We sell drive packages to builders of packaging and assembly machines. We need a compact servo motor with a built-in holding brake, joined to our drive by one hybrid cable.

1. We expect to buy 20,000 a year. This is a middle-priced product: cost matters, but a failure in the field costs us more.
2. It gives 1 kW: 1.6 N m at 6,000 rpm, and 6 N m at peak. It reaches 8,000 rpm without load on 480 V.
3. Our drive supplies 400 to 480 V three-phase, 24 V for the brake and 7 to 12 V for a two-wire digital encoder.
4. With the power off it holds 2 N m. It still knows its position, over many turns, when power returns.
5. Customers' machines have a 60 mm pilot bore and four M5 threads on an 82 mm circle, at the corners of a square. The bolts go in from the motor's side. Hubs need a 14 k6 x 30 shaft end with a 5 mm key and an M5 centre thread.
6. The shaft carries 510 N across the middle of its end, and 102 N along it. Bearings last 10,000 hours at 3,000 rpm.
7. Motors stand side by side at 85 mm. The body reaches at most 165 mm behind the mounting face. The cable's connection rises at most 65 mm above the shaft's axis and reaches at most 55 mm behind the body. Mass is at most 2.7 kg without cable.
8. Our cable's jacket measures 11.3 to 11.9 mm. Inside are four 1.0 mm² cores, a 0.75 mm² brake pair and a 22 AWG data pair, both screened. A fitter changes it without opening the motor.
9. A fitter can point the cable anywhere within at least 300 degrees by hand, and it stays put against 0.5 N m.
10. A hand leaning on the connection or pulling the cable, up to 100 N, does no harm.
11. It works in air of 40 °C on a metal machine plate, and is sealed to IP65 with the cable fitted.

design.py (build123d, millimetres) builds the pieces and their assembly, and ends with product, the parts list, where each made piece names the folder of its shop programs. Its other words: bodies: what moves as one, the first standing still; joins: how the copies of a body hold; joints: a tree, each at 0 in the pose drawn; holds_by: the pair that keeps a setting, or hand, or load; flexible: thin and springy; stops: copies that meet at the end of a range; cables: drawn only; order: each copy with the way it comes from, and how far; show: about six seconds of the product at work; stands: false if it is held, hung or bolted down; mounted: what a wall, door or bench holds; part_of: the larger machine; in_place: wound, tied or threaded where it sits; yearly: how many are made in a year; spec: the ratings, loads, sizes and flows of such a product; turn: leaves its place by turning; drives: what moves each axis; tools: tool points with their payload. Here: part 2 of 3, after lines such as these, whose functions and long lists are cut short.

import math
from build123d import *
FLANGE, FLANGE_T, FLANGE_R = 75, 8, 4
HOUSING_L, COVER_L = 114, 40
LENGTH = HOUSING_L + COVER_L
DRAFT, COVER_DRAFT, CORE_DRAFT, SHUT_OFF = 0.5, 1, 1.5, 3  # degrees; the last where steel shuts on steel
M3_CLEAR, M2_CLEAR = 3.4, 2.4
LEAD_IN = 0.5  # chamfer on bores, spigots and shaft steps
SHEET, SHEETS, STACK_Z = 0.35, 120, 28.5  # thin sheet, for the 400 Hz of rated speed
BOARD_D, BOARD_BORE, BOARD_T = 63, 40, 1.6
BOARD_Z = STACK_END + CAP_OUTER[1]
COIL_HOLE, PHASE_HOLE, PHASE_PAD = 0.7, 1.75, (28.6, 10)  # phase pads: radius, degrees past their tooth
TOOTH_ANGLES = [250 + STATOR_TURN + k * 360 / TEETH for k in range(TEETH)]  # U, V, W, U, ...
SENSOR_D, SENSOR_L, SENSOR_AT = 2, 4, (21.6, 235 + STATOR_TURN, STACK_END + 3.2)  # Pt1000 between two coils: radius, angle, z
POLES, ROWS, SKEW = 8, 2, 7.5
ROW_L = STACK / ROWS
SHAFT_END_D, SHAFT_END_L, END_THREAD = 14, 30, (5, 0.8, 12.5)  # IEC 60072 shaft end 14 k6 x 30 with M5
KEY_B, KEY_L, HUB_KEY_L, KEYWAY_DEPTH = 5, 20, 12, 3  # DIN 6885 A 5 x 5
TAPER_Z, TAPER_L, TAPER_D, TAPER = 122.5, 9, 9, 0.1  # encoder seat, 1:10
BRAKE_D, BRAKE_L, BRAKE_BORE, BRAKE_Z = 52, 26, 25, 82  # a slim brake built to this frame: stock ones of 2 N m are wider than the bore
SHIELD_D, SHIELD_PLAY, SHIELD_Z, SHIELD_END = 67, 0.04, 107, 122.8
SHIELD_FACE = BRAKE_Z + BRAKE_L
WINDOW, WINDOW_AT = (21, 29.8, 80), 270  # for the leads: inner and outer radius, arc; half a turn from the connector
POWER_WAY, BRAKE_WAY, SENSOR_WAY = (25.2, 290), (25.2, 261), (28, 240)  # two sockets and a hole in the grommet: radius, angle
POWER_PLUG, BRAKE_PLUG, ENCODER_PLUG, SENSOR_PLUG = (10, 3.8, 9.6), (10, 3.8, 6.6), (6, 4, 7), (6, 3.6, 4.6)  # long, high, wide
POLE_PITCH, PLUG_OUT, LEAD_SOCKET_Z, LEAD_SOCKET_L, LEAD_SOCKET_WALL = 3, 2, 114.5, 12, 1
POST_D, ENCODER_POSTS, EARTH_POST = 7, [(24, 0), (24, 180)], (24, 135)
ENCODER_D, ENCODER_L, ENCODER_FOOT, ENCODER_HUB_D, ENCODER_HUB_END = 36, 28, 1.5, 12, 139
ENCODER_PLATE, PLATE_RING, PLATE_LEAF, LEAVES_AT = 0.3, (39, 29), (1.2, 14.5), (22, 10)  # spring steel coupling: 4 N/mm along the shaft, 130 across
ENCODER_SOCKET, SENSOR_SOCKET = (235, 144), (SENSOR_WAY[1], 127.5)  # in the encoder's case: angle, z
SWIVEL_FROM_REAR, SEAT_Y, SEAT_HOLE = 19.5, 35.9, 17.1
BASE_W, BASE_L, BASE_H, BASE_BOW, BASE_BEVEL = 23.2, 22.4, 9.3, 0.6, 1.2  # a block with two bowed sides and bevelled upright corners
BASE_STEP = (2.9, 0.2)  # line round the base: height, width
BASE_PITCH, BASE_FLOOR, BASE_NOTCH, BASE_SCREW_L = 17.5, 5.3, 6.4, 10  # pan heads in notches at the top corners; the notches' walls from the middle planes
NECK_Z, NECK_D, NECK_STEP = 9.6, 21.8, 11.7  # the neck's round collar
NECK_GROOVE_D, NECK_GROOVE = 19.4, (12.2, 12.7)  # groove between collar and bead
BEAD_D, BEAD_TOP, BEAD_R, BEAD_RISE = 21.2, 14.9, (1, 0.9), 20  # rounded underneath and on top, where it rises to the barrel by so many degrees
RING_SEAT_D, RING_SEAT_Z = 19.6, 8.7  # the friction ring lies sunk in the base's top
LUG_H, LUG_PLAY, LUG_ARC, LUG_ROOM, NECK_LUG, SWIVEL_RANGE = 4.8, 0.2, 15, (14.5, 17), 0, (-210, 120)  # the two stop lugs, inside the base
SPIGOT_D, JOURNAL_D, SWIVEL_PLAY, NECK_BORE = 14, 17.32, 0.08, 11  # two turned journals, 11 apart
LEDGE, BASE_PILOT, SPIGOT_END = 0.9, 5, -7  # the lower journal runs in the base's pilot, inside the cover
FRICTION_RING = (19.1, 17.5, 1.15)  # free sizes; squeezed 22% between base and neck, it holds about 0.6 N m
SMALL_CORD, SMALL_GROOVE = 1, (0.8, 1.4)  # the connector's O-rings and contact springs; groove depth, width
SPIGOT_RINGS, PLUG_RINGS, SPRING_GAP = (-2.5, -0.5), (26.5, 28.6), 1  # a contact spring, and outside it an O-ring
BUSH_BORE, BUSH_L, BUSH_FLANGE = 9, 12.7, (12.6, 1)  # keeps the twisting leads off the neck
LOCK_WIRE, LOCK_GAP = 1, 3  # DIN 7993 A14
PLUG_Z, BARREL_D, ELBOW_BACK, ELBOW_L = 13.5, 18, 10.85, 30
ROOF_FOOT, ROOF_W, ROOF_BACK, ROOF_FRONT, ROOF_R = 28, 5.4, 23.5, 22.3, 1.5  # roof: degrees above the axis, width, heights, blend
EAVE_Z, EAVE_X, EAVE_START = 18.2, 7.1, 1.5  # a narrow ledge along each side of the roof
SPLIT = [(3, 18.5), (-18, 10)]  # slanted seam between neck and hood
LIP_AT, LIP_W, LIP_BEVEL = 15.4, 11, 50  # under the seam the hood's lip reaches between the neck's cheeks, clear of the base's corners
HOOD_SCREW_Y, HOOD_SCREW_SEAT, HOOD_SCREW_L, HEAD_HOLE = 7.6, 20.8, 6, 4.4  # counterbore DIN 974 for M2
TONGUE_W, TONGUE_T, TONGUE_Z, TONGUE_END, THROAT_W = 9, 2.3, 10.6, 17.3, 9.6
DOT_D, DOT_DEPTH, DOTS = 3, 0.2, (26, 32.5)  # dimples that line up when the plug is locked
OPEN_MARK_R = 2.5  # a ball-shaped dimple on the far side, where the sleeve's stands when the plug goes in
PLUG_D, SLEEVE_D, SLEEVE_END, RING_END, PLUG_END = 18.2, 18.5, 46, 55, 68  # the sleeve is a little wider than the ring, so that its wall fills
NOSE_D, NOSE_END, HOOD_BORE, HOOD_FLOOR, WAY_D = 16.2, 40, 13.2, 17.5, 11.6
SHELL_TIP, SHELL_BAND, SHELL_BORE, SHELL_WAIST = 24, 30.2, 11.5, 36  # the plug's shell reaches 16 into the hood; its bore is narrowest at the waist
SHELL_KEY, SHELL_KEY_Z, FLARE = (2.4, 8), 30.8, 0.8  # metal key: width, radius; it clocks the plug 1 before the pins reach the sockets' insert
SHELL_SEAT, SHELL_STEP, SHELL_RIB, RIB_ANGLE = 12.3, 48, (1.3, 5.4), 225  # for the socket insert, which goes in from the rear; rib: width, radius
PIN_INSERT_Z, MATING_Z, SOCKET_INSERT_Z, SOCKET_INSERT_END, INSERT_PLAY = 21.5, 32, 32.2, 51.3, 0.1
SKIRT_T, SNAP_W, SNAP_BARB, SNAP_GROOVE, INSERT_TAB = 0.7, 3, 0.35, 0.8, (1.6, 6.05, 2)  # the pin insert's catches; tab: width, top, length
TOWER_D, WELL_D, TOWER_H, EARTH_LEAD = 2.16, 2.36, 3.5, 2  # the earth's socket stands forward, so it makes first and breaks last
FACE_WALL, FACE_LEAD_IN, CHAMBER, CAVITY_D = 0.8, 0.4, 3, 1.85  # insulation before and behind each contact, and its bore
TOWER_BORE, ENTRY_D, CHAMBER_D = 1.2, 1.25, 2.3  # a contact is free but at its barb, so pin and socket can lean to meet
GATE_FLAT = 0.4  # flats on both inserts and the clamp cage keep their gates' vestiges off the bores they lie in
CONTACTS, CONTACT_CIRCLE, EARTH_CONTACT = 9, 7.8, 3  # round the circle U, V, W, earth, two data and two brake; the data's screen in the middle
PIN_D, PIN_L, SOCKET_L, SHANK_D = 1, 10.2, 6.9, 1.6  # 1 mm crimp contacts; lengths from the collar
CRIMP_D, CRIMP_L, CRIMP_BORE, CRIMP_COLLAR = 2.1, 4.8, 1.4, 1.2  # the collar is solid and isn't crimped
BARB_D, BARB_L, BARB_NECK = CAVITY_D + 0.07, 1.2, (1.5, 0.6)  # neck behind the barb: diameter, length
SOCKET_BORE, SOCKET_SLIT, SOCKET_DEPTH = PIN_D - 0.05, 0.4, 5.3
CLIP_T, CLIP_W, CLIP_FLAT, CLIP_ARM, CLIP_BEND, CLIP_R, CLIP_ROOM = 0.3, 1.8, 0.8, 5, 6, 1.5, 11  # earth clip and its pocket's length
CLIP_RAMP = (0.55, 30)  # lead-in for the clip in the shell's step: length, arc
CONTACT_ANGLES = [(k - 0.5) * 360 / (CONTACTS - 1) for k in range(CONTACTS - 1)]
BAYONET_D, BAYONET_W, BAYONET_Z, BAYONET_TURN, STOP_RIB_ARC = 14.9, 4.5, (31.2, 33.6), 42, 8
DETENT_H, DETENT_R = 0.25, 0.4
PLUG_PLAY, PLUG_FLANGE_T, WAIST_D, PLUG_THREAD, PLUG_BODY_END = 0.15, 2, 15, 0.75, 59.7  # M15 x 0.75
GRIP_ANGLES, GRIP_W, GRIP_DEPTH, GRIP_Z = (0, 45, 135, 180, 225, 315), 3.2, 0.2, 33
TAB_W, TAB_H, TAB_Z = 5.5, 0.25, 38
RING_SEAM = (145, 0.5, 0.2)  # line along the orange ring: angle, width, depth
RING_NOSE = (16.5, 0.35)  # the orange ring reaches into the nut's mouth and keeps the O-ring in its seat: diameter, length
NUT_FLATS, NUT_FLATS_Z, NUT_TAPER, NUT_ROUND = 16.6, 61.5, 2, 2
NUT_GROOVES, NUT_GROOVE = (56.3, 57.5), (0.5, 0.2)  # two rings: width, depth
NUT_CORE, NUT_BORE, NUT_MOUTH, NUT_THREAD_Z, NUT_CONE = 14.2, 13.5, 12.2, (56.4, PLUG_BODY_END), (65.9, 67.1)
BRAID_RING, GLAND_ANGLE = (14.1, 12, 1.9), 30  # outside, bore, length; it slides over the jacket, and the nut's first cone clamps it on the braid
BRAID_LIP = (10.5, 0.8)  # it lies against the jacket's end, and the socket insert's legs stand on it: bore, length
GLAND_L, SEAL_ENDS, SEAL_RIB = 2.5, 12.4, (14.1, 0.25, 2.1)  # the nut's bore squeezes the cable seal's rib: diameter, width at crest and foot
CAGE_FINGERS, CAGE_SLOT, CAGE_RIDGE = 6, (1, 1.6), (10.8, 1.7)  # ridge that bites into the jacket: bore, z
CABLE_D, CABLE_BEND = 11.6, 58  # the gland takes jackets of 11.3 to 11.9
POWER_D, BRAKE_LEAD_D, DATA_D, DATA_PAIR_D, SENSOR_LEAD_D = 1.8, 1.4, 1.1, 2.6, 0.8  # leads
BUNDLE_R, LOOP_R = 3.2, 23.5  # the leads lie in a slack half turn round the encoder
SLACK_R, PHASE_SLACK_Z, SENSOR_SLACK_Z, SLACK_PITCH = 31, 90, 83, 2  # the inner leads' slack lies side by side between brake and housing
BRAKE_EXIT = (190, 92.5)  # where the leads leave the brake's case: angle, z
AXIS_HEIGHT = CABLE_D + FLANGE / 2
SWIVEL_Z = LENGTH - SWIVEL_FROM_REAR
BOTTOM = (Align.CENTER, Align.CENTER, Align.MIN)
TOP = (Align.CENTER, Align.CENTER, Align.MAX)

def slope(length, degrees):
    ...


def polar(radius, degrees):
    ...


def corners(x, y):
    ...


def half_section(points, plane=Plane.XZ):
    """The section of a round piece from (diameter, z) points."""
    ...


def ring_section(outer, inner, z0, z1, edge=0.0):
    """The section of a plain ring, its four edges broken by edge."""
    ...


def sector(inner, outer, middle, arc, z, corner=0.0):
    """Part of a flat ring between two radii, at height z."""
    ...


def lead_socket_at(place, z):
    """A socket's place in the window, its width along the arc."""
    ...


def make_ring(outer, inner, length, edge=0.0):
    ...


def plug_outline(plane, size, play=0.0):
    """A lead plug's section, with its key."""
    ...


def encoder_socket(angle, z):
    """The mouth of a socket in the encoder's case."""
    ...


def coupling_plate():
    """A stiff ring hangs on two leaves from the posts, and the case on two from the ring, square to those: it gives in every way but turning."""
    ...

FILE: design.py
def make_encoder_body():
    """Case on two feet, coupling plate and two keyed sockets."""
    with BuildPart() as encoder:
        extrude(coupling_plate(), ENCODER_PLATE)
        with Locations((3, LEAVES_AT[1]), (3, -LEAVES_AT[1])):
            Cylinder(1.5, ENCODER_FOOT, align=BOTTOM)
        with Locations((0, 0, ENCODER_FOOT)):
            Cylinder(ENCODER_D / 2, ENCODER_L - ENCODER_FOOT, align=BOTTOM)
        chamfer(encoder.edges().group_by(Axis.Z)[-1], 1)
        Cylinder(ENCODER_HUB_D / 2 + 0.05, ENCODER_L, align=BOTTOM, mode=Mode.SUBTRACT)
        for size, place in ((ENCODER_PLUG, ENCODER_SOCKET), (SENSOR_PLUG, SENSOR_SOCKET)):
            extrude(plug_outline(encoder_socket(*place), size, -0.04), PLUG_OUT - size[0], mode=Mode.SUBTRACT)
    return encoder.part


def make_encoder_shaft():
    start, end = SHIELD_END - TAPER_Z, ENCODER_HUB_END - TAPER_Z
    with BuildPart() as hub:
        revolve(half_section([(TAPER_D - TAPER * start, start), (ENCODER_HUB_D, start), (ENCODER_HUB_D, end), (4.3, end),
                              (4.3, TAPER_L + 1), (TAPER_D - TAPER * (TAPER_L + 1), TAPER_L + 1)]), Axis.Z)
    return hub.part


TERMINAL_T, TERMINAL_BARREL, TERMINAL_L = 0.75, 3.3, 9  # crimp ring terminal M3


def make_earth_terminal():
    with BuildPart() as terminal:
        with BuildSketch():
            Circle(2.85)
            with Locations((2.4, 0)):
                Rectangle(4.8, 2.8)
            Circle(1.6, mode=Mode.SUBTRACT)
        extrude(amount=TERMINAL_T)
        with BuildSketch(Plane.YZ.offset(TERMINAL_L)):
            with Locations((0, TERMINAL_BARREL / 2)):
                Circle(TERMINAL_BARREL / 2)
                Circle(TERMINAL_BARREL / 2 - TERMINAL_T + 0.05, mode=Mode.SUBTRACT)
        extrude(amount=-4.8)
    return terminal.part


LOCK_WASHER = (6.2, 1.3, 0.8)  # DIN 127 B M3, pressed flat: outside, width, thickness


def make_lock_washer():
    outer, width, thick = LOCK_WASHER
    with BuildPart() as washer:
        revolve(ring_section(outer, outer - 2 * width, 0, thick), Axis.Z)
        with Locations(Location((-outer / 2, 0, thick / 2), (30, 0, 0))):
            Box(outer / 2, 0.25, 4 * thick, mode=Mode.SUBTRACT)
    return washer.part


TIE_W, TIE_T, TIE_HEAD = 2.5, 1, (5, 4.7, 3.6)


def make_cable_tie():
    """Drawn shut round a bundle along Y, its tail cut flush."""
    r = BUNDLE_R + POWER_D / 2
    with BuildPart() as tie:
        with BuildSketch(Plane.XZ):
            Circle(r + TIE_T)
            Rectangle(r + TIE_T, r + TIE_T, align=(Align.MIN, Align.MIN))
            Circle(r, mode=Mode.SUBTRACT)
            Rectangle(r, r, align=(Align.MIN, Align.MIN), mode=Mode.SUBTRACT)
        extrude(amount=TIE_W / 2, both=True)
        with Locations((r + TIE_T / 2, 0, r)):
            Box(*TIE_HEAD, align=BOTTOM)
    return tie.part


# ---------------------------------------------------------------- swivel connector

BASE_LUG = NECK_LUG + SWIVEL_RANGE[1] + LUG_ARC
LUG_TOP, JOURNAL_Z = LEDGE + LUG_H, LEDGE + LUG_H + LUG_PLAY


def base_outline(less):
    """The base in plan, narrowed all round: flat in front and behind, bowed at the sides, bevelled at the corners."""
    bow, flat = BASE_W / 2 - less, BASE_L / 2 - less
    x, y = bow - BASE_BOW, flat - BASE_BEVEL
    with BuildSketch() as plan:
        with BuildLine():
            for side in (1, -1):
                ThreePointArc((side * x, -side * y), (side * bow, 0), (side * x, side * y))
                Polyline(*[(side * u, side * v) for u, v in ((x, y), (x - BASE_BEVEL, flat), (BASE_BEVEL - x, flat), (-x, y))])
        make_face()
    return plan.sketch


def cast_base():
    """The base with stock in both bores."""
    (step_z, step), (inner, outer), pilot = BASE_STEP, LUG_ROOM, SEAT_HOLE / 2 - 0.05
    with BuildPart() as base:
        for less, height in ((0, step_z), (step, BASE_H)):
            extrude(base_outline(less), height, taper=1.2)
        with BuildSketch(Plane.XY.offset(BASE_FLOOR)):  # notches for the screws' heads
            with Locations(*corners(2 * BASE_NOTCH, 2 * BASE_NOTCH)):
                Rectangle(2 * BASE_NOTCH, 2 * BASE_NOTCH)
        extrude(amount=BASE_H, taper=-2, mode=Mode.SUBTRACT)
        Cone(RING_SEAT_D / 2 + 0.3 + slope(RING_SEAT_Z, 2), RING_SEAT_D / 2 + 0.3, RING_SEAT_Z, align=BOTTOM)  # the wall behind the notches takes a push on the plug
        Cone(pilot - slope(BASE_PILOT, 1), pilot, BASE_PILOT, align=TOP)
        revolve(half_section([(0, -BASE_PILOT), (SPIGOT_D - 0.6, -BASE_PILOT), (SPIGOT_D - 0.4, LEDGE - 0.9), (inner + 0.1, LEDGE), (outer - 0.1, LEDGE),
                              (outer + 0.1, RING_SEAT_Z), (RING_SEAT_D, RING_SEAT_Z), (RING_SEAT_D + 0.1, BASE_H), (0, BASE_H)]), Axis.Z, mode=Mode.SUBTRACT)
        extrude(sector(inner / 2 + 0.1, outer / 2 + 0.3, BASE_LUG, LUG_ARC, LUG_TOP), -LUG_H - 0.4)  # stop, grown to ledge and wall
        with GridLocations(BASE_PITCH, BASE_PITCH, 2, 2):
            Cone(M2_CLEAR / 2 + slope(BASE_FLOOR, CORE_DRAFT), M2_CLEAR / 2, BASE_FLOOR, align=BOTTOM, mode=Mode.SUBTRACT)  # cored
    return base.part


def base_bores():
    """The two journals' bores, from the top."""
    upper, lower = JOURNAL_D + SWIVEL_PLAY, SPIGOT_D + SWIVEL_PLAY
    return [(upper + 0.4, RING_SEAT_Z), (upper, RING_SEAT_Z - 0.3), (upper, LUG_TOP), (lower, LUG_TOP), (lower, -BASE_PILOT)]


def make_connector_base():
    with BuildPart() as base:
        add(cast_base())
        revolve(half_section([(0, RING_SEAT_Z), *base_bores(), (0, -BASE_PILOT)]), Axis.Z, mode=Mode.SUBTRACT)
    return base.part


def make_friction_ring():
    return make_ring(*FRICTION_RING)


def side_view(points):
    """A sketch of (y, z) points, to be extruded across the elbow."""
    with BuildSketch(Plane.YZ) as view:
        with BuildLine():
            Polyline(*points, close=True)
        make_face()
    return view.sketch


def along_plug(distance):
    """The plane across the plug, that far from the swivel's axis."""
    return Plane((0, -distance, PLUG_Z), x_dir=(1, 0, 0), z_dir=(0, -1, 0))


def elbow_barrel():
    """The outside that neck and hood share: a round barrel under a roof that falls toward the plug."""
    foot = polar(BARREL_D / 2, ROOF_FOOT)
    with BuildPart() as barrel:
        with BuildSketch(along_plug(-ELBOW_BACK)):
            with BuildLine():
                ThreePointArc((-foot[0], foot[1]), (0, -BARREL_D / 2), foot)
                Polyline(foot, (ROOF_W / 2, ROOF_BACK - PLUG_Z), (-ROOF_W / 2, ROOF_BACK - PLUG_Z), (-foot[0], foot[1]))
            make_face()
        extrude(amount=ELBOW_BACK + ELBOW_L)
        extrude(side_view([(ELBOW_BACK, ROOF_BACK - 0.05), (-ELBOW_L, ROOF_FRONT), (-ELBOW_L, 2 * ROOF_BACK), (ELBOW_BACK, 2 * ROOF_BACK)]), BARREL_D, both=True, mode=Mode.SUBTRACT)
        fillet(barrel.faces().sort_by(Axis.Z)[-1].edges().sort_by(SortBy.LENGTH)[-2:], ROOF_R)
        with BuildSketch() as plan:  # the back is round in plan
            with Locations((0, ELBOW_BACK)):
                Rectangle(BARREL_D + 1, 2 * ELBOW_L, align=(Align.CENTER, Align.MAX))
            fillet(plan.vertices().group_by(Axis.Y)[-1], BARREL_D / 2)
        extrude(amount=ROOF_BACK + 1, taper=0.75, mode=Mode.INTERSECT)
    return barrel.part


def below_split(reach, draft=0):
    """All that lies on the neck's side of the seam, out to reach on either side."""
    (_, back_z), (front_y, front_z) = SPLIT
    flare = LIP_W / 2 + LIP_W / slope(1, LIP_BEVEL)
    with BuildPart() as room:
        extrude(side_view([(2 * ELBOW_BACK, back_z), *SPLIT, (front_y - slope(front_z - SPIGOT_END, draft), SPIGOT_END), (2 * ELBOW_BACK, SPIGOT_END)]), reach, both=True)
        with BuildSketch(Plane.XY.offset(TONGUE_Z + 1)):  # the hood's lip
            Polygon((-LIP_W / 2, -LIP_AT), (-flare, -LIP_AT - LIP_W), (flare, -LIP_AT - LIP_W), (LIP_W / 2, -LIP_AT), align=None)
        extrude(amount=SPIGOT_END - TONGUE_Z - 2, taper=draft, mode=Mode.SUBTRACT)
    return room.part


NECK_TAP_DEPTH, RAMP = 5, 8.3
TONGUE_TOP = TONGUE_Z + TONGUE_T


def neck_way():
    """The leads' way down the neck, with a ramp that eases their bend."""
    top, front = SPLIT[0][1], -LIP_AT
    with BuildPart() as way:
        with Locations((0, 0, SPIGOT_END)):
            Cone(NECK_BORE / 2 - 0.2, NECK_BORE / 2 - 0.2 + slope(top - SPIGOT_END, 0.8), top - SPIGOT_END, align=BOTTOM)
        with BuildPart(mode=Mode.PRIVATE) as ramp:
            with BuildSketch(Plane.XY.offset(top)):
                Rectangle(THROAT_W, -front, align=(Align.CENTER, Align.MAX))
            extrude(amount=-top, taper=1.5)
            extrude(side_view([(0, LEDGE), (-RAMP, TONGUE_TOP), (front, TONGUE_TOP), (front, 0), (0, 0)]), THROAT_W, both=True, mode=Mode.SUBTRACT)
        add(ramp.part)
    return way.part


def neck_rings():
    """The section of the neck's collar, the groove over it, and the rounded bead."""
    (low, high), collar, groove, bead = NECK_GROOVE, NECK_D / 2, NECK_GROOVE_D / 2, BEAD_D / 2
    crown = (SPIGOT_D / 2, BEAD_TOP + slope(bead - SPIGOT_D / 2, BEAD_RISE))
    with BuildSketch(Plane.XZ) as rings:
        with BuildLine():
            Polyline(crown, (0, crown[1]), (0, NECK_Z), (collar - slope(NECK_STEP - NECK_Z, 2), NECK_Z), (collar, NECK_STEP), (groove, low), (groove, high))
            RadiusArc((groove, high), (bead, PLUG_Z), -BEAD_R[0])
            FilletPolyline((bead, PLUG_Z), (bead - slope(BEAD_TOP - PLUG_Z, 2), BEAD_TOP), crown, radius=BEAD_R[1])
        make_face()
    return rings.sketch


def cast_neck():
    """The neck with stock on both journals. Its chin fills the barrel's whole section under the seam, so the lead way has a land all round."""
    (inner, outer), front, groove = LUG_ROOM, -LIP_AT, NECK_GROOVE[1]
    with BuildPart() as neck:
        add(elbow_barrel())
        extrude(side_view([(NECK_D, groove), (0, groove), (0, NECK_Z), (-ELBOW_L, NECK_Z), (-ELBOW_L, 0), (NECK_D, 0)]), NECK_D, both=True, mode=Mode.SUBTRACT)
        revolve(neck_rings(), Axis.Z)
        revolve(half_section([(0, SPIGOT_END), (SPIGOT_D - 0.8, SPIGOT_END), (inner - 0.2, SPIGOT_END + 0.9), (inner, JOURNAL_Z), (JOURNAL_D + 0.4, JOURNAL_Z),
                              (JOURNAL_D + 0.5, NECK_Z), (0, NECK_Z)]), Axis.Z)
        add(below_split(NECK_D), mode=Mode.INTERSECT)
        extrude(sector(SPIGOT_D / 2 - 0.5, outer / 2 - 0.12, NECK_LUG, LUG_ARC, JOURNAL_Z - LUG_H), LUG_H + 0.3)  # stop, grown to spigot and shoulder
        extrude(side_view([(0, TONGUE_Z), (0.3 - TONGUE_END, TONGUE_Z), (-TONGUE_END, TONGUE_Z + 0.3), (-TONGUE_END, TONGUE_Z + TONGUE_T / 2),
                           (front + 0.8, TONGUE_TOP), (0, TONGUE_TOP)]), TONGUE_W / 2, both=True)  # tongue, which hooks over the hood's floor
        add(neck_way(), mode=Mode.SUBTRACT)
    return neck.part


def small_groove(z):
    return z - SMALL_GROOVE[1] / 2, z + SMALL_GROOVE[1] / 2


SPIGOT_GROOVE_D = SPIGOT_D + SWIVEL_PLAY - 2 * SMALL_GROOVE[0]
LOCK_GROOVE = LOCK_WIRE + 0.2
LOCK_Z = LOCK_GROOVE / 2 - LOCK_WIRE - BASE_PILOT  # the groove's middle: the friction ring draws its lower flank against the wire
NECK_JOURNALS = [[(SPIGOT_D, SPIGOT_END), (SPIGOT_D, LEDGE + 0.1)], [(JOURNAL_D - 0.4, JOURNAL_Z), (JOURNAL_D, JOURNAL_Z + 0.2), (JOURNAL_D, NECK_Z)]]


def make_swivel_neck():
    with BuildPart() as neck:
        add(cast_neck())
        for journal in NECK_JOURNALS:
            revolve(half_section([*journal, (RING_SEAT_D, journal[-1][1]), (RING_SEAT_D, journal[0][1])]), Axis.Z, mode=Mode.SUBTRACT)
        for z in SPIGOT_RINGS:
            revolve(ring_section(RING_SEAT_D, SPIGOT_GROOVE_D, *small_groove(z)), Axis.Z, mode=Mode.SUBTRACT)
        with Locations((0, 0, LOCK_Z)):
            Torus(SPIGOT_D / 2, LOCK_GROOVE / 2, mode=Mode.SUBTRACT)
        with Locations((0, HOOD_SCREW_Y, SPLIT[0][1])):
            Cylinder(1, NECK_TAP_DEPTH, align=TOP, mode=Mode.SUBTRACT)  # M2
    return neck.part


def make_lead_bush():
    (flange, thick), outer = BUSH_FLANGE, NECK_BORE - 0.1
    with BuildPart() as bush:
        revolve(half_section([(BUSH_BORE, 0), (BUSH_BORE + thick, -thick), (flange, -thick), (flange, 0), (outer, 0), (outer, BUSH_L - 0.3), (outer - 0.4, BUSH_L), (BUSH_BORE, BUSH_L)]), Axis.Z)
    return bush.part


SHELL_D, SHELL_TURN = HOOD_BORE - INSERT_PLAY, -BAYONET_TURN / 2  # the key lies halfway between the bayonet's tracks
HOOD_GROOVES = [(HOOD_BORE + 2 * SNAP_BARB + 0.1, HOOD_FLOOR, HOOD_FLOOR + SNAP_GROOVE), *[(SHELL_D + 2 * SMALL_GROOVE[0], *small_groove(z)) for z in PLUG_RINGS]]


def key_outline(points):
    """A sketch of (half width, z) points, to be extruded along the key's radius."""
    return side_view([*points, *[(-half, z) for half, z in reversed(points)]])


def hood_core():
    """Cored with draft from the nose: the leads' way over a flat floor, the seat with its stock, and the slots of the insert's tab and the plug's key."""
    way_end, (width, top, length), half = 1 - SPLIT[0][0], INSERT_TAB, SHELL_KEY[0] / 2 + 0.05
    cast = HOOD_BORE - 0.7
    with BuildPart(mode=Mode.PRIVATE) as bore:
        revolve(half_section([(0, way_end), (WAY_D - 2 * slope(HOOD_FLOOR - way_end, 1), way_end), (WAY_D, HOOD_FLOOR), (cast, HOOD_FLOOR),
                              (cast + 2 * slope(NOSE_END - HOOD_FLOOR, 0.55), NOSE_END - 0.4), (HOOD_BORE + 0.4, NOSE_END), (0, NOSE_END)]), Axis.Z)
        with Locations((0, TONGUE_Z - PLUG_Z, HOOD_FLOOR)):
            Box(NOSE_D, NOSE_D, NOSE_END, align=(Align.CENTER, Align.MAX, Align.MAX), mode=Mode.SUBTRACT)
        with Locations((0, 0, HOOD_FLOOR)):
            Box(width + 0.1, top + 0.1, length + 0.2, align=(Align.CENTER, Align.MIN, Align.MAX))
        with BuildPart(mode=Mode.PRIVATE) as slot:
            extrude(key_outline([(half - 0.1, SHELL_KEY_Z - 0.2), (half, NOSE_END - FLARE), (half + FLARE, NOSE_END)]), NOSE_D, dir=(-1, 0, 0))
            Cylinder(NOSE_D / 2, NOSE_END, align=BOTTOM, mode=Mode.INTERSECT)
        add(slot.part, rotation=(0, 0, SHELL_TURN))
    with BuildPart() as core:
        with Locations(along_plug(0)):
            add(bore.part)
    return core.part


def bayonet_track():
    """The way in and across for one of the sleeve's lugs. Its mouth is a ramp as wide as the sleeve's turn, so a push opens the sleeve."""
    lug, start, end = math.degrees(math.asin(BAYONET_W / BAYONET_D)) + 2, BAYONET_Z[0] - 0.2, BAYONET_Z[1] + PLUG_PLAY
    entry, stop, locked = polar(BAYONET_D / 2, BAYONET_TURN - lug)[1], polar(BAYONET_D / 2, BAYONET_TURN + lug)[0], -BAYONET_W / 2 - 0.2
    with BuildPart() as track:
        with BuildSketch(Plane.XZ):
            Polygon((locked, start), (NOSE_D, start), (NOSE_D, NOSE_END), (locked - FLARE, NOSE_END), (entry, end + 1.2), (entry, end), (locked, end), align=None)
        extrude(amount=NOSE_D, both=True)
        extrude(side_view([(stop, start), (NOSE_D, start), (NOSE_D, NOSE_END), (stop - 2 * FLARE, NOSE_END), (stop, NOSE_END - 2 * FLARE)]), NOSE_D, both=True, mode=Mode.INTERSECT)
        Cylinder(BAYONET_D / 2, NOSE_END, align=BOTTOM, mode=Mode.SUBTRACT)
        with Locations(polar(BAYONET_D / 2 + DETENT_H - DETENT_R, 90 - BAYONET_TURN / 2)):  # detent, over which the lug clicks
            Cylinder(DETENT_R, end, align=BOTTOM, mode=Mode.SUBTRACT)
    return track.part


def cast_hood():
    with BuildPart() as hood:
        add(elbow_barrel())
        with BuildSketch(along_plug(ELBOW_L)):
            Circle(NOSE_D / 2)
        extrude(amount=NOSE_END - ELBOW_L)
        chamfer(hood.faces().sort_by(Axis.Y)[0].edges(), 0.3)
        add(below_split(NECK_D, CORE_DRAFT), mode=Mode.SUBTRACT)
        add(hood_core(), mode=Mode.SUBTRACT)
        with Locations(along_plug(0)):
            with PolarLocations(0, 2):
                add(bayonet_track(), mode=Mode.SUBTRACT)
            with Locations((*polar(BARREL_D / 2 + OPEN_MARK_R - 0.5, 90 - BAYONET_TURN), DOTS[0])):
                Sphere(OPEN_MARK_R, mode=Mode.SUBTRACT)
        with BuildSketch(Plane.XY.offset(EAVE_Z)):
            with Locations(*[(side * (EAVE_X + 1), -EAVE_START) for side in (-1, 1)]):
                Rectangle(2, ELBOW_L, align=(Align.CENTER, Align.MAX))
        extrude(amount=1, taper=-5, mode=Mode.SUBTRACT)
        with Locations((0, HOOD_SCREW_Y, HOOD_SCREW_SEAT)):
            Cylinder(HEAD_HOLE / 2, ROOF_BACK, align=BOTTOM, mode=Mode.SUBTRACT)
            Cylinder(M2_CLEAR / 2, ROOF_BACK, align=TOP, mode=Mode.SUBTRACT)
        with Locations((0, -DOTS[0], ROOF_FRONT - DOT_DEPTH + 0.1)):
            Cylinder(DOT_D / 2, 1, align=BOTTOM, mode=Mode.SUBTRACT)
    return hood.part


def make_elbow_hood():
    with BuildPart() as hood:
        add(cast_hood())
        for d, start, end in ((HOOD_BORE, HOOD_FLOOR, NOSE_END), *HOOD_GROOVES):
            with BuildSketch(along_plug(start)):
                Circle(d / 2)
            extrude(amount=end - start, mode=Mode.SUBTRACT)
    return hood.part


# ---------------------------------------------------------------- contacts and plug

EARTH_ANGLE, COLLAR_TOP = CONTACT_ANGLES[EARTH_CONTACT], (CONTACT_CIRCLE + CRIMP_D) / 2
SOCKET_TURN = EARTH_ANGLE - 90  # the socket insert is drawn with its earth contact on top
TOWERS = [TOWER_H - EARTH_LEAD * (k == EARTH_CONTACT) for k in range(CONTACTS)]
PIN_COLLAR = PIN_INSERT_Z + CHAMBER + CRIMP_L
SOCKET_COLLARS = [SOCKET_INSERT_Z + tower + FACE_WALL + 0.1 + SOCKET_L for tower in TOWERS]
CLIP_Z = SOCKET_COLLARS[EARTH_CONTACT] + CRIMP_COLLAR / 2
SNAP_Z, PIN_BAND_END = HOOD_FLOOR + SNAP_GROOVE - 0.05, SHELL_TIP - 0.2
PIN_FLAT, SOCKET_FLAT = SHELL_D / 2 - GATE_FLAT, (SHELL_SEAT - INSERT_PLAY) / 2 - GATE_FLAT


def contact_places(turn=0.0):
    return [*[polar(CONTACT_CIRCLE / 2, a - turn) for a in CONTACT_ANGLES], (0, 0)]


def cavity(rear, collar, front, hole):
    """A contact's room, from the insert's rear: the chamber of its barrel, and the bore in which its barb bites."""
    return [(0, rear), (CHAMBER_D + 2 * slope(abs(rear - collar), 0.55), rear), (CHAMBER_D, collar), (CAVITY_D, collar),
            (CAVITY_D - 2 * slope(abs(collar - front), 0.55), front), (hole, front)]


def snap_slits():
    """Four slits free the two catches in the pin insert's skirt."""
    with BuildPart() as slits:
        with BuildSketch(Plane.XY.offset(PIN_INSERT_Z)):
            with GridLocations(SHELL_D - 2, SNAP_W + 1, 2, 2):
                Rectangle(3, 1)
        extrude(amount=HOOD_FLOOR - PIN_INSERT_Z, taper=-SHUT_OFF)
    return slits.part


def make_pin_insert():
    """A skirt that snaps into the hood, a nose that the plug's shell goes over, and a tower round each pin."""
    band, nose, skirt = SHELL_D - 2 * slope(PIN_BAND_END - SNAP_Z, 0.55), SHELL_BORE - INSERT_PLAY, SHELL_D - 2 * SKIRT_T
    (width, top, length), front = INSERT_TAB, MATING_Z - FACE_WALL / 2
    with BuildPart() as insert:
        revolve(half_section([(0, PIN_INSERT_Z), (skirt - 0.1, PIN_INSERT_Z), (skirt, HOOD_FLOOR), (SHELL_D - 0.2, HOOD_FLOOR), (SHELL_D, SNAP_Z), (band, PIN_BAND_END), (nose, PIN_BAND_END),
                              (nose - 2 * slope(MATING_Z - PIN_BAND_END, 0.55), MATING_Z - 0.3), (nose - 0.7, MATING_Z), (0, MATING_Z)]), Axis.Z)
        with BuildPart():  # barbs
            revolve(half_section([(SHELL_D - 0.4, HOOD_FLOOR), (SHELL_D - 0.2, HOOD_FLOOR), (HOOD_BORE + 2 * SNAP_BARB, SNAP_Z), (SHELL_D - 0.4, SNAP_Z)]), Axis.Z)
            Box(NOSE_D, SNAP_W, PIN_INSERT_Z, align=BOTTOM, mode=Mode.INTERSECT)
        add(snap_slits(), mode=Mode.SUBTRACT)
        extrude(side_view([(0.2 - PIN_FLAT, HOOD_FLOOR), (SKIRT_T - PIN_FLAT, HOOD_FLOOR), (SKIRT_T + 0.05 - PIN_FLAT, PIN_INSERT_Z), (0.2 - PIN_FLAT, PIN_INSERT_Z)]), 2.3, both=True)  # wall behind the flat
        extrude(side_view([(-SHELL_D, HOOD_FLOOR), (-PIN_FLAT, HOOD_FLOOR), (-PIN_FLAT, SNAP_Z), ((SHELL_D - band) / 2 - PIN_FLAT, PIN_BAND_END), (-SHELL_D, PIN_BAND_END)]), SHELL_D, both=True, mode=Mode.SUBTRACT)
        with BuildSketch(Plane.XY.offset(PIN_INSERT_Z)):  # tab, which clocks it
            with Locations((0, top + 0.05)):
                Rectangle(width + 0.1, 1, align=(Align.CENTER, Align.MAX))
        extrude(amount=HOOD_FLOOR - length - PIN_INSERT_Z, taper=0.6)
        for place, tower in zip(contact_places(), TOWERS):
            with BuildPart(mode=Mode.PRIVATE) as post:
                revolve(half_section([(0, MATING_Z), (TOWER_D, MATING_Z), (TOWER_D - 2 * slope(tower, 0.55), MATING_Z + tower - 0.3), (TOWER_D - 0.5, MATING_Z + tower), (0, MATING_Z + tower)]), Axis.Z)
            with BuildPart(mode=Mode.PRIVATE) as room:
                revolve(half_section([*cavity(PIN_INSERT_Z, PIN_COLLAR, front, TOWER_BORE + 0.08), (TOWER_BORE, MATING_Z + tower), (0, MATING_Z + tower)]), Axis.Z)
            with Locations(place):
                add(post.part)
                add(room.part, mode=Mode.SUBTRACT)
    return insert.part


def clip_pocket():
    """The earth clip's pocket, open to the shell and to the earth socket's collar."""
    start, end, collar = CLIP_Z - CLIP_ROOM / 2, CLIP_Z + CLIP_ROOM / 2, SOCKET_COLLARS[EARTH_CONTACT]
    floor = COLLAR_TOP + slope(CLIP_ARM, CLIP_BEND) - 0.2
    with BuildPart() as pocket:
        extrude(side_view([(floor, start), (NOSE_D / 2, start), (NOSE_D / 2, end), (floor - 0.7, end), (floor - 0.7, collar - 2), (floor, start + 1)]), CLIP_W / 2 + 0.1, both=True)
    return pocket.part


def make_socket_insert():
    """A well for each tower, a band that stands against the shell's step, and two legs that reach back to the braid ring."""
    band, (rib, reach) = SHELL_SEAT - INSERT_PLAY, SHELL_RIB
    nose, face, rear = SHELL_BORE + 0.05, SHELL_BORE + 0.05 - 2 * slope(SHELL_STEP - SOCKET_INSERT_Z, 0.55), band - 2 * slope(SOCKET_INSERT_END - SHELL_STEP, 0.55)
    with BuildPart() as insert:
        revolve(half_section([(0, SOCKET_INSERT_Z), (face, SOCKET_INSERT_Z), (nose, SHELL_STEP), (band, SHELL_STEP), (rear, SOCKET_INSERT_END), (0, SOCKET_INSERT_END)]), Axis.Z)
        for angle in (90, 270):
            extrude(sector(rear / 2 - 0.85, rear / 2, angle, 90, SOCKET_INSERT_END), PLUG_BODY_END - SOCKET_INSERT_END, taper=0.55)
        flat = 2 * SOCKET_FLAT
        extrude(half_section([(NOSE_D, SOCKET_INSERT_Z), (flat, SOCKET_INSERT_Z), (flat, SHELL_STEP), (flat + rear - band, SOCKET_INSERT_END), (NOSE_D, SOCKET_INSERT_END)]), NOSE_D, both=True, mode=Mode.SUBTRACT)
        for end in (SOCKET_INSERT_Z, SOCKET_INSERT_END):  # groove for the shell's rib
            with BuildSketch(Plane.XY.offset(SHELL_STEP)):
                with PolarLocations(reach + 0.95, 1, RIB_ANGLE - SOCKET_TURN):
                    Rectangle(2, rib + 0.1)
            extrude(amount=end - SHELL_STEP, taper=-0.55, mode=Mode.SUBTRACT)
        for place, tower, collar in zip(contact_places(SOCKET_TURN), TOWERS, SOCKET_COLLARS):
            floor = SOCKET_INSERT_Z + tower
            with BuildPart(mode=Mode.PRIVATE) as room:
                revolve(half_section([*cavity(SOCKET_INSERT_END, collar, floor + FACE_WALL, ENTRY_D + 0.02), (ENTRY_D, floor + FACE_LEAD_IN), (ENTRY_D + 0.5, floor),
                                      (WELL_D - 2 * slope(tower, 0.55), floor), (WELL_D, SOCKET_INSERT_Z), (0, SOCKET_INSERT_Z)]), Axis.Z)
            with Locations(place):
                add(room.part, mode=Mode.SUBTRACT)
        add(clip_pocket(), mode=Mode.SUBTRACT)
    return insert.part


def contact_rear():
    """A contact's rear, from its collar's face: the barb, its neck, and the barrel with its bore for the conductor."""
    neck, gap = BARB_NECK
    bottom = CRIMP_COLLAR + slope(CRIMP_BORE / 2, 31)
    return [(SHANK_D, -gap - BARB_L), (BARB_D, -gap - 0.4), (BARB_D, -gap), (neck, -gap), (neck, 0), (CRIMP_D, 0), (CRIMP_D, CRIMP_L),
            (CRIMP_BORE, CRIMP_L), (CRIMP_BORE, bottom), (0, CRIMP_COLLAR)]


def make_pin_contact():
    with BuildPart() as pin:
        revolve(half_section([(0, -PIN_L), (PIN_D - 0.5, -PIN_L), (PIN_D, 0.4 - PIN_L), (PIN_D, -BARB_NECK[1] - BARB_L - 0.3), *contact_rear()]), Axis.Z)
    return pin.part


def make_socket_contact():
    mouth, floor = -SOCKET_L, SOCKET_DEPTH - SOCKET_L
    with BuildPart() as socket:
        revolve(half_section([(0, floor + slope(SOCKET_BORE / 2, 31)), (SOCKET_BORE, floor), (SOCKET_BORE, mouth + 0.15), (SOCKET_BORE + 0.3, mouth), (SHANK_D, mouth), *contact_rear()]), Axis.Z)
        with Locations((0, 0, mouth)):
            Box(SOCKET_SLIT, CRIMP_D, SOCKET_DEPTH - 0.3, align=BOTTOM, mode=Mode.SUBTRACT)  # its two halves spring on the pin
    return socket.part

def make_earth_clip():
    """A bow, as it sits: its middle bears on the earth socket's collar, its two ends on the shell."""
    with BuildPart() as clip:
        with BuildSketch(Plane.XZ):
            with BuildLine():
                ends = []
                for inset in (0, CLIP_T):
                    knee = Vector(CLIP_FLAT / 2 - slope(inset, CLIP_BEND / 2), inset)
                    tip = Vector(CLIP_FLAT / 2, 0) + Vector(CLIP_ARM, inset).rotate(Axis.Z, CLIP_BEND)
                    FilletPolyline((-tip.X, tip.Y), (-knee.X, knee.Y), knee, tip, radius=CLIP_R + CLIP_T - inset)
                    ends.append(((-tip.X, tip.Y), tip))
                for under, upper in zip(*ends):
                    Line(under, upper)
            make_face()
        extrude(amount=CLIP_W / 2, both=True)
    return clip.part


PLUG_FLANGE_END = NOSE_END + PLUG_FLANGE_T
BLADE_W = BAYONET_W + 0.2
BLADE_ARC = 2 * math.degrees(math.asin((BLADE_W + 2 * slope(PLUG_FLANGE_END - BAYONET_Z[1], SHUT_OFF)) / WAIST_D))


def shell_cores():
    """The two cores of the plug's shell, which meet at its waist; the rear one forms the step, the rib and the earth clip's ramp."""
    widen, (rib, reach) = lambda length: 2 * slope(length, 0.55), SHELL_RIB
    with BuildPart() as front:
        revolve(half_section([(0, SHELL_TIP), (SHELL_BORE + widen(SHELL_WAIST - SHELL_TIP), SHELL_TIP), (SHELL_BORE, SHELL_WAIST), (0, SHELL_WAIST)]), Axis.Z)
    with BuildPart() as rear:
        revolve(half_section([(0, SHELL_WAIST), (SHELL_BORE, SHELL_WAIST), (SHELL_BORE + widen(SHELL_STEP - SHELL_WAIST), SHELL_STEP), (SHELL_SEAT, SHELL_STEP),
                              (SHELL_SEAT + widen(PLUG_BODY_END - SHELL_STEP), PLUG_BODY_END), (0, PLUG_BODY_END)]), Axis.Z)
        with BuildSketch(Plane.XY.offset(SHELL_WAIST)):
            with PolarLocations(reach + 1, 1, RIB_ANGLE - SHELL_TURN):
                Rectangle(2, rib)
        extrude(amount=RING_END - SHELL_WAIST, taper=0.55, mode=Mode.SUBTRACT)
        with BuildPart():  # ramp
            length, arc = CLIP_RAMP
            revolve(half_section([(0, SHELL_STEP - length), (SHELL_BORE, SHELL_STEP - length), (SHELL_SEAT, SHELL_STEP), (0, SHELL_STEP)]), Axis.Z)
            extrude(sector(SHELL_BORE / 4, SHELL_SEAT, EARTH_ANGLE - SHELL_TURN, arc, SHELL_STEP), -length, mode=Mode.INTERSECT)
    return front.part, rear.part


SHELL_SEAL = [(SHELL_D - 0.5, SHELL_TIP), (SHELL_D, SHELL_TIP + FLARE), (SHELL_D, SHELL_BAND)]
SHELL_THREAD = [(WAIST_D, PLUG_BODY_END - LEAD_IN), (WAIST_D - 2 * LEAD_IN, PLUG_BODY_END)]


def plug_shell(seal, thread):
    """The plug's shell between those two ends. The notches in its flange let the sleeve's lugs pass, and stop the sleeve at open and at locked."""
    width, reach = SHELL_KEY
    with BuildPart() as body:
        revolve(half_section([(0, SHELL_TIP), *seal, (SHELL_D - 0.1, SHELL_BAND), (SHELL_D - 0.1, NOSE_END), (NOSE_D, NOSE_END), (NOSE_D, PLUG_FLANGE_END),
                              (WAIST_D, PLUG_FLANGE_END), *thread, (0, PLUG_BODY_END)]), Axis.Z)
        with BuildPart():  # key
            extrude(key_outline([(width / 2 - 0.1 - FLARE, SHELL_KEY_Z), (width / 2 - 0.1, SHELL_KEY_Z + FLARE), (width / 2, NOSE_END)]), NOSE_D, dir=(-1, 0, 0))
            Cylinder(reach, NOSE_END, align=BOTTOM, mode=Mode.INTERSECT)
        for angle in (90, 270):
            extrude(sector(WAIST_D / 2, NOSE_D, angle, BAYONET_TURN + BLADE_ARC + 2 * STOP_RIB_ARC + 1, NOSE_END), PLUG_FLANGE_T, mode=Mode.SUBTRACT)
        add(shell_cores(), mode=Mode.SUBTRACT)
    return body.part


def make_plug_body():
    return plug_shell(SHELL_SEAL, SHELL_THREAD)


SLEEVE_Z = ELBOW_L + 0.2


def lug_gaps():
    """The wedge behind the sleeve's lugs, through which they are moulded."""
    wide = BLADE_W + 2 * slope(SLEEVE_END - BAYONET_Z[1], SHUT_OFF)
    return half_section([(-BLADE_W, BAYONET_Z[1]), (BLADE_W, BAYONET_Z[1]), (wide, SLEEVE_END), (-wide, SLEEVE_END)])


def make_locking_sleeve():
    mouth, collar, less = NOSE_D + PLUG_PLAY, WAIST_D + PLUG_PLAY, 2 * slope(SLEEVE_END - SLEEVE_Z, 0.6)
    with BuildPart() as sleeve:
        revolve(half_section([(mouth + 0.2, SLEEVE_Z), (SLEEVE_D + less / 2, SLEEVE_Z), (SLEEVE_D - less / 2, SLEEVE_END), (collar + 0.12, SLEEVE_END),
                              (collar, PLUG_FLANGE_END), (mouth, PLUG_FLANGE_END)]), Axis.Z)
        with BuildSketch(Plane.XY.offset(BAYONET_Z[1])):  # lugs
            Rectangle(BAYONET_W, SLEEVE_D)
            Circle(mouth / 2 + 0.3, mode=Mode.INTERSECT)
            Circle(BAYONET_D / 2 + 0.1, mode=Mode.SUBTRACT)
        extrude(amount=BAYONET_Z[0] - BAYONET_Z[1], taper=1)
        for angle in (90, 270):  # stop ribs, which run in the notches of the shell's flange
            extrude(sector(collar / 2, mouth / 2 + 0.3, angle, BLADE_ARC + 2 * STOP_RIB_ARC, NOSE_END + PLUG_PLAY), PLUG_FLANGE_T - PLUG_PLAY)
        with BuildPart(mode=Mode.SUBTRACT):  # gaps in ribs and collar
            extrude(lug_gaps(), SLEEVE_D, both=True)
            revolve(half_section([(0, BAYONET_Z[1]), (mouth + 0.2, BAYONET_Z[1]), (mouth + 0.2 + 2 * slope(SLEEVE_END - BAYONET_Z[1], 0.6), SLEEVE_END), (0, SLEEVE_END)]), Axis.Z, mode=Mode.INTERSECT)
        with BuildSketch(Plane.XY.offset(GRIP_Z)):  # grip flutes
            for angle in GRIP_ANGLES:
                with Locations(Location(polar(SLEEVE_D / 2 + 1 - GRIP_DEPTH, angle), angle)):
                    Rectangle(2, GRIP_W)
        extrude(amount=SLEEVE_END - GRIP_Z, taper=-0.6, mode=Mode.SUBTRACT)
        with BuildSketch(Plane.XZ.offset(0.9 - SLEEVE_D / 2)) as tab:  # thumb tab, round in front
            with Locations((0, TAB_Z)):
                Rectangle(TAB_W, SLEEVE_END - TAB_Z, align=(Align.CENTER, Align.MIN))
            fillet(tab.vertices().group_by(Axis.Y)[0], 0.45 * TAB_W)
        extrude(amount=-TAB_H - 0.9)
        with Locations(Plane((0, SLEEVE_D / 2 - DOT_DEPTH, DOTS[1]), z_dir=(0, 1, 0))):
            Cylinder(DOT_D / 2, 1, align=BOTTOM, mode=Mode.SUBTRACT)
    return sleeve.part


def make_orange_ring():
    length, bore = RING_END - SLEEVE_END - 2 * PLUG_PLAY, WAIST_D + PLUG_PLAY
    less, (angle, width, depth), (nose, reach) = 2 * slope(length, 0.6), RING_SEAM, RING_NOSE
    with BuildPart() as ring:
        revolve(half_section([(bore + less + 0.4, 0), (PLUG_D, 0), (PLUG_D - less, length), (nose, length), (nose - 0.2, length + reach),
                              (bore, length + reach), (bore + less, 0.3)]), Axis.Z)
        with BuildSketch():
            with PolarLocations(PLUG_D / 2, 1, angle):
                Polygon((-depth, 0), (depth, -width), (depth, width), align=None)
        extrude(amount=length, dir=(*polar(-less / 2, angle), length), mode=Mode.SUBTRACT)
    return ring.part


NUT_RING_Z = (RING_END - PLUG_PLAY + RING_NOSE[1] + NUT_THREAD_Z[0]) / 2
JACKET_END = PLUG_BODY_END + BRAID_LIP[1]
GLAND_Z = PLUG_BODY_END + BRAID_RING[2]
CAGE_Z = GLAND_Z + GLAND_L


def gland_cone(d):
    """The point of that diameter on the cone where nut and braid ring meet."""
    return d, GLAND_Z - 0.1 - slope((d - NUT_BORE) / 2, 90 - GLAND_ANGLE)


def nut_bore():
    """O-ring seat, thread, the cone that leads the seal in and clamps the braid ring, the seal's bore and the cage's cone."""
    seat, (start, end) = WAIST_D + 2 * SMALL_GROOVE[0], NUT_THREAD_Z
    return [(seat + 0.3, RING_END), (seat, RING_END + 0.15), (seat, start), (WAIST_D, start), (WAIST_D, end), (NUT_CORE, end), gland_cone(NUT_CORE),
            gland_cone(NUT_BORE), (NUT_BORE, NUT_CONE[0]), (NUT_MOUTH, NUT_CONE[1]), (NUT_MOUTH, PLUG_END - LEAD_IN), (NUT_MOUTH + 2 * LEAD_IN, PLUG_END)]


def nut_body(bore):
    """The nut with its spanner flats, round that bore."""
    with BuildPart() as nut:
        with Locations((0, 0, RING_END)):
            Cone(PLUG_D / 2, PLUG_D / 2 - slope(PLUG_END - RING_END, NUT_TAPER), PLUG_END - RING_END, align=BOTTOM)
        fillet(nut.edges().group_by(Axis.Z)[-1], NUT_ROUND)
        revolve(half_section([(0, RING_END), *bore, (0, PLUG_END)]), Axis.Z, mode=Mode.SUBTRACT)
        with BuildSketch(Plane.XY.offset(NUT_FLATS_Z)):
            with GridLocations(0, NUT_FLATS + 2, 1, 2):
                Rectangle(PLUG_D, 2)
        extrude(amount=PLUG_END - NUT_FLATS_Z, taper=-1, mode=Mode.SUBTRACT)
    return nut.part


def make_end_nut():
    width, depth = NUT_GROOVE
    with BuildPart() as nut:
        add(nut_body(nut_bore()))
        for z in NUT_GROOVES:
            revolve(ring_section(PLUG_D + 1, PLUG_D - 2 * depth, z, z + width), Axis.Z, mode=Mode.SUBTRACT)
    return nut.part


BRAID_CONE = [gland_cone(NUT_BORE - 2 * slope(0.1, GLAND_ANGLE)), gland_cone(BRAID_RING[0])]
BRAID_BORE = [(BRAID_RING[1] + 0.2, GLAND_Z), (BRAID_RING[1], GLAND_Z - 0.1), (BRAID_RING[1], JACKET_END), (BRAID_LIP[0], JACKET_END)]


def make_braid_ring():
    with BuildPart() as ring:
        revolve(half_section([*BRAID_BORE, (BRAID_LIP[0], PLUG_BODY_END), (BRAID_RING[0], PLUG_BODY_END), *BRAID_CONE[::-1]]), Axis.Z)
    return ring.part


def make_cable_seal():
    crest, flat, foot = SEAL_RIB
    half = [(CABLE_D, 0), (SEAL_ENDS, 0), (SEAL_ENDS, (GLAND_L - foot) / 2), (crest, (GLAND_L - flat) / 2)]
    with BuildPart() as seal:
        revolve(half_section([*half, *[(d, GLAND_L - z) for d, z in half[::-1]]]), Axis.Z)
    return seal.part


def make_clamp_cage():
    """A collet, drawn shut: one slot runs through, so that it opens over the jacket until the nut's cone closes it."""
    start, end = (z - CAGE_Z for z in NUT_CONE)
    outer, tip, (ridge, crest) = NUT_BORE - 0.15, CABLE_D + 1.1, CAGE_RIDGE
    cone = lambda d: start + (NUT_BORE - d) / (NUT_BORE - NUT_MOUTH) * (end - start)
    with BuildPart() as cage:
        revolve(half_section([(CABLE_D + 0.2, 0), (outer + 0.05, 0), (outer, cone(outer)), (tip, cone(tip)), (CABLE_D, cone(tip)), (ridge, crest + 0.3),
                              (ridge, crest), (CABLE_D + 0.1, crest)]), Axis.Z)
        with Locations((0, 0, cone(tip))):
            with PolarLocations(CABLE_D / 2, CAGE_FINGERS):
                Box(4, *CAGE_SLOT, align=TOP, mode=Mode.SUBTRACT)
        with Locations((-CABLE_D / 2, 0)):
            Box(4, CAGE_SLOT[0], cone(tip), align=BOTTOM, mode=Mode.SUBTRACT)
        with Locations((0, NUT_BORE / 2 - GATE_FLAT)):  # the gate's flat, on a finger
            Box(CABLE_D, 1, cone(tip), align=(Align.CENTER, Align.MIN, Align.MIN), mode=Mode.SUBTRACT)
    return cage.part


# ---------------------------------------------------------------- assembly

MOTOR = Location((0, LENGTH, AXIS_HEIGHT), (90, 0, 0))
SWIVEL = Location((0, SWIVEL_FROM_REAR, AXIS_HEIGHT + SEAT_Y))
PLUG = SWIVEL * Location((0, 0, PLUG_Z), (90, 0, 0))
FLIP = Rot(180, 0, 0)


def on_axis(z, angle=0):
    return MOTOR * Location((0, 0, z), (0, 0, angle))


def keyway(middle):
    return MOTOR * Plane((0, SHAFT_END_D / 2 - KEYWAY_DEPTH, middle), x_dir=(0, 0, 1), z_dir=(0, 1, 0)).location


ROW_PLACES = [(STACK_Z + row * ROW_L, row * SKEW) for row in range(ROWS)]
EARTH = Location((*polar(*EARTH_POST), SHIELD_END), (0, 0, EARTH_POST[1] + 90))
SENSOR = Plane((*polar(*SENSOR_AT[:2]), SENSOR_AT[2]), z_dir=(*polar(1, SENSOR_AT[1]), 0)).location
LABEL_AT = Location((FLANGE / 2 - slope(HOUSING_L / 2, DRAFT), 0, HOUSING_L / 2), (0, 90 - DRAFT, 0))


def in_encoder(size, place):
    return on_axis(SHIELD_END) * encoder_socket(*place).location * Pos(0, 0, PLUG_OUT - size[0])


def in_grommet(place, z=0.0):
    return MOTOR * lead_socket_at(place, LEAD_SOCKET_Z + z)


def at(place, x, y, z):
    return (place * Pos(x, y, z)).position


def way(place, x, y, z):
    return at(place, x, y, z) - place.position


def lead(d, finish, route):
    """A lead along the corners of route, (body, point), each rounded to four diameters, or to a third value, as far as its legs allow."""
    points = [p for _, p, *_ in route]
    legs = [b - a for a, b in zip(points, points[1:])]
    halves = [0, *[math.tan(math.radians(a.get_angle(b)) / 2) for a, b in zip(legs, legs[1:])], 0]
    through = [[route[0][0], points[0], legs[0].normalized()]]
    for k in range(1, len(legs)):
        radius = min(*(route[k][2:] or [4 * d]), *[0.98 * legs[i].length / (halves[i] + halves[i + 1]) for i in (k - 1, k)])
        for leg, side in ((legs[k - 1], -1), (legs[k], 1)):
            through.append([route[k][0], points[k] + leg.normalized() * side * radius * halves[k], leg.normalized()])
    return {"d": d, "finish": finish, "through": [*through, [route[-1][0], points[-1], legs[-1].normalized()]]}


def inside(*points):
    """Corners in the motor, as (radius, angle, z)."""
    return [("frame", at(MOTOR, *polar(r, a), z)) for r, a, z in points]


PLUG_BACK, PIN_END, THROAT_Z = LEAD_SOCKET_L + PLUG_OUT, PIN_INSERT_Z + CHAMBER, TONGUE_TOP + 2.9


def down_neck(x, up):
    """Over the tongue and down the neck, at that place in the bundle."""
    throat = THROAT_Z + 2 * up
    return [("elbow", at(SWIVEL, BUNDLE_R * x, -LIP_AT - 0.4, throat)), ("elbow", at(SWIVEL, BUNDLE_R * x, BUNDLE_R * up, throat)),
            ("frame", at(MOTOR, BUNDLE_R * x, LOOP_R - 1.3 + 0.8 * x, SWIVEL_Z - BUNDLE_R * up))]


def from_pin(contact):
    return [("elbow", at(PLUG, *contact_places()[contact], z)) for z in (PIN_END, PIN_INSERT_Z - 0.5)]


def round_encoder(contact, end):
    """From a pin down the neck, and round the encoder's far side to that angle. The slack takes the swivel's twist, and lets the cover come off."""
    x, up = polar(1, CONTACT_ANGLES[contact])
    radius, z = LOOP_R + BUNDLE_R * x, SWIVEL_Z - BUNDLE_R * up
    turn = [("frame", at(MOTOR, *polar(radius / math.cos(math.radians(15)), a), z), radius) for a in range(45, end - 1, -30)]
    return [*from_pin(contact), *down_neck(x, up), *turn]


def pole(place, across, *heights):
    """Corners in line with one pole of a socket in the grommet."""
    return [("frame", at(in_grommet(place), across * POLE_PITCH, 0, z)) for z in heights]


def round_brake(start, end, z):
    """Corners of a lead's slack, round the brake from one (radius, angle) to another."""
    steps = math.ceil(abs(end[1] - start[1]) / 33)
    return inside((*start, z), *[(SLACK_R, start[1] + (end[1] - start[1]) * k / steps, z) for k in range(1, steps)], (*end, z))


def to_socket(start, z, place, across):
    """Round the brake, and through the grommet to one pole of a socket."""
    beside_brake = (WINDOW[1] - 2, place[1] + 6.2 * across)
    return round_brake(start, beside_brake, z) + inside((*beside_brake, SHIELD_FACE + 0.5)) + pole(place, across, -1.6, 0)


def from_board(tooth):
    pad, across = (PHASE_PAD[0], TOOTH_ANGLES[tooth] + PHASE_PAD[1]), tooth - 1
    return inside((*pad, BOARD_Z + BOARD_T)) + to_socket(pad, PHASE_SLACK_Z + SLACK_PITCH * across, POWER_WAY, across)


def from_brake(across):
    angle, z = BRAKE_EXIT[0], BRAKE_EXIT[1] - SLACK_PITCH * across
    return inside((BRAKE_D / 2, angle, z)) + to_socket((SLACK_R + 1, angle), z, BRAKE_WAY, across)


def from_sensor(side):
    (radius, angle, z), past_board, (way_r, way_angle), plug_z = SENSOR_AT, BOARD_D / 2 + 0.9, SENSOR_WAY, SENSOR_SOCKET[1] + side
    rise, hole = (past_board, angle + 0.8 * side), (way_r, way_angle + 0.9 * side)
    return (inside((radius + SENSOR_L, angle + side, z), (*rise, z)) + round_brake(rise, hole, SENSOR_SLACK_Z + side / 2)
            + inside((*hole, plug_z), (ENCODER_D / 2 + PLUG_OUT, way_angle, plug_z)))


CORES = [(POWER_D, "black")] * 3 + [(POWER_D, "green-yellow"), (DATA_D, "white"), (DATA_D, "blue")] + [(BRAKE_LEAD_D, "black")] * 2 + [(DATA_D, "grey")]
DATA_CONTACTS, PAIR_START = (4, 5, 8), (-2.7, 1.2, PIN_INSERT_Z - 5)
PAIR_ROUTE = [("elbow", at(PLUG, *PAIR_START)), down_neck(-0.9, 0.1)[1], ("frame", at(MOTOR, -0.9 * BUNDLE_R, LOOP_R - 3.5, SWIVEL_Z)),
              *inside((30, 140, SWIVEL_Z + 2), (32, 185, ENCODER_SOCKET[1]), (33, *ENCODER_SOCKET), (ENCODER_D / 2 + PLUG_OUT, *ENCODER_SOCKET))]
MOTOR_ROUTES = {
    0: round_encoder(0, -15) + inside((29, -45, SWIVEL_Z + 3)) + pole(POWER_WAY, -1, PLUG_BACK + 12, PLUG_BACK),
    1: round_encoder(1, -15) + inside((29, -40, SWIVEL_Z)) + pole(POWER_WAY, 0, PLUG_BACK + 9, PLUG_BACK),
    2: round_encoder(2, -15) + pole(POWER_WAY, 1, PLUG_BACK + 7, PLUG_BACK),
    3: round_encoder(3, -15) + inside(*[(21.3, a, SWIVEL_Z - 3) for a in (-45, -75, -105)], (24, -135, SWIVEL_Z - 3), (31, -165, SWIVEL_Z - 6))
    + [("frame", at(MOTOR * EARTH, x, 0, TERMINAL_BARREL / 2)) for x in (TERMINAL_L + 7, TERMINAL_L)],
    6: round_encoder(6, -75) + pole(BRAKE_WAY, -0.5, PLUG_BACK + 10, PLUG_BACK),
    7: round_encoder(7, -15) + inside((25.5, -45, SWIVEL_Z + 6), (25.5, -72, SWIVEL_Z + 7)) + pole(BRAKE_WAY, 0.5, PLUG_BACK + 11, PLUG_BACK),
    **{k: [*from_pin(k), ("elbow", at(PLUG, *PAIR_START))] for k in DATA_CONTACTS},
}


def in_plug(contact):
    """A core of the hybrid cable, from its socket to the jacket's end."""
    (x, y), closer = contact_places()[contact], 2 * BUNDLE_R / CONTACT_CIRCLE
    crank = [(1, SOCKET_INSERT_END + 1.5), (closer, PLUG_BODY_END - 2)] if x or y else []
    return [("elbow", at(PLUG, k * x, k * y, z)) for k, z in ((1, SOCKET_COLLARS[contact] + CRIMP_L), *crank, (closer, JACKET_END))]


CABLE_FALL = Vector(-0.62, 0, -0.78).normalized()
CABLE_SWEEP = [(-64, -104, 27), (-100, -106, 12), (-142, -119, 0), (-189, -132, 0), (-239, -120, 0), (-266, -82, 0), (-238, -14, 0), (-208, -2, 0), (-152, -9, 0)]
COIL_CENTRE, COIL_START, COIL_STEP = (20, 100), 225, 45
COIL_RADII = [176, 135, 134, 136, 135, 133, 140, 158,
              138, 122, 122, 124, 123, 121, 119, 119,
              116, 109, 110, 112, 111, 108, 106, 105,
              104, 97, 98, 100, 99, 96, 94, 93,
              92, 85, 86, 86, 75, 62, 56, 58,
              66, 73, 74]
LAST_TURN = 7
COIL_PLACE = Pos(*COIL_CENTRE, CABLE_D / 2)


def cable_way():
    """Points and headings of the hybrid cable, from the plug to its open end."""
    back, start = way(PLUG, 0, 0, 1), at(PLUG, 0, 0, PLUG_END)
    through = [["elbow", at(PLUG, 0, 0, JACKET_END), back], ["elbow", start, back]]
    through.append(["frame", start + (back + CABLE_FALL) * CABLE_BEND, CABLE_FALL])
    turns = [at(COIL_PLACE, *polar(r, COIL_START + k * COIL_STEP), 0) for k, r in enumerate(COIL_RADII)]
    points = [through[-1][1], *[Vector(x, y, max(z, CABLE_D / 2)) for x, y, z in CABLE_SWEEP], *turns]
    for a, b, c in zip(points, points[1:], points[2:]):
        heading = (b - a) * ((c - b).length / (b - a).length) + (c - b) * ((b - a).length / (c - b).length)
        through.append(["frame", b, Vector(heading.X, heading.Y, heading.Z * (b.Z > CABLE_D / 2 + 0.01)).normalized()])
    return [*through, ["frame", points[-1], Vector(*polar(1, COIL_START + (len(turns) - 1) * COIL_STEP + 90))]]


def make_cable_turn():
    turn = cable_way()[-LAST_TURN:]
    points, start, end = [point - COIL_PLACE.position for _, point, _ in turn], turn[0][2], turn[-1][2]
    with BuildPart() as cable:
        with BuildLine():
            Spline(*points, tangents=(start, end), tangent_scalars=(1, 1))
        with BuildSketch(Plane(points[0], z_dir=start)):
            Circle(CABLE_D / 2)
        sweep()
    return cable.part
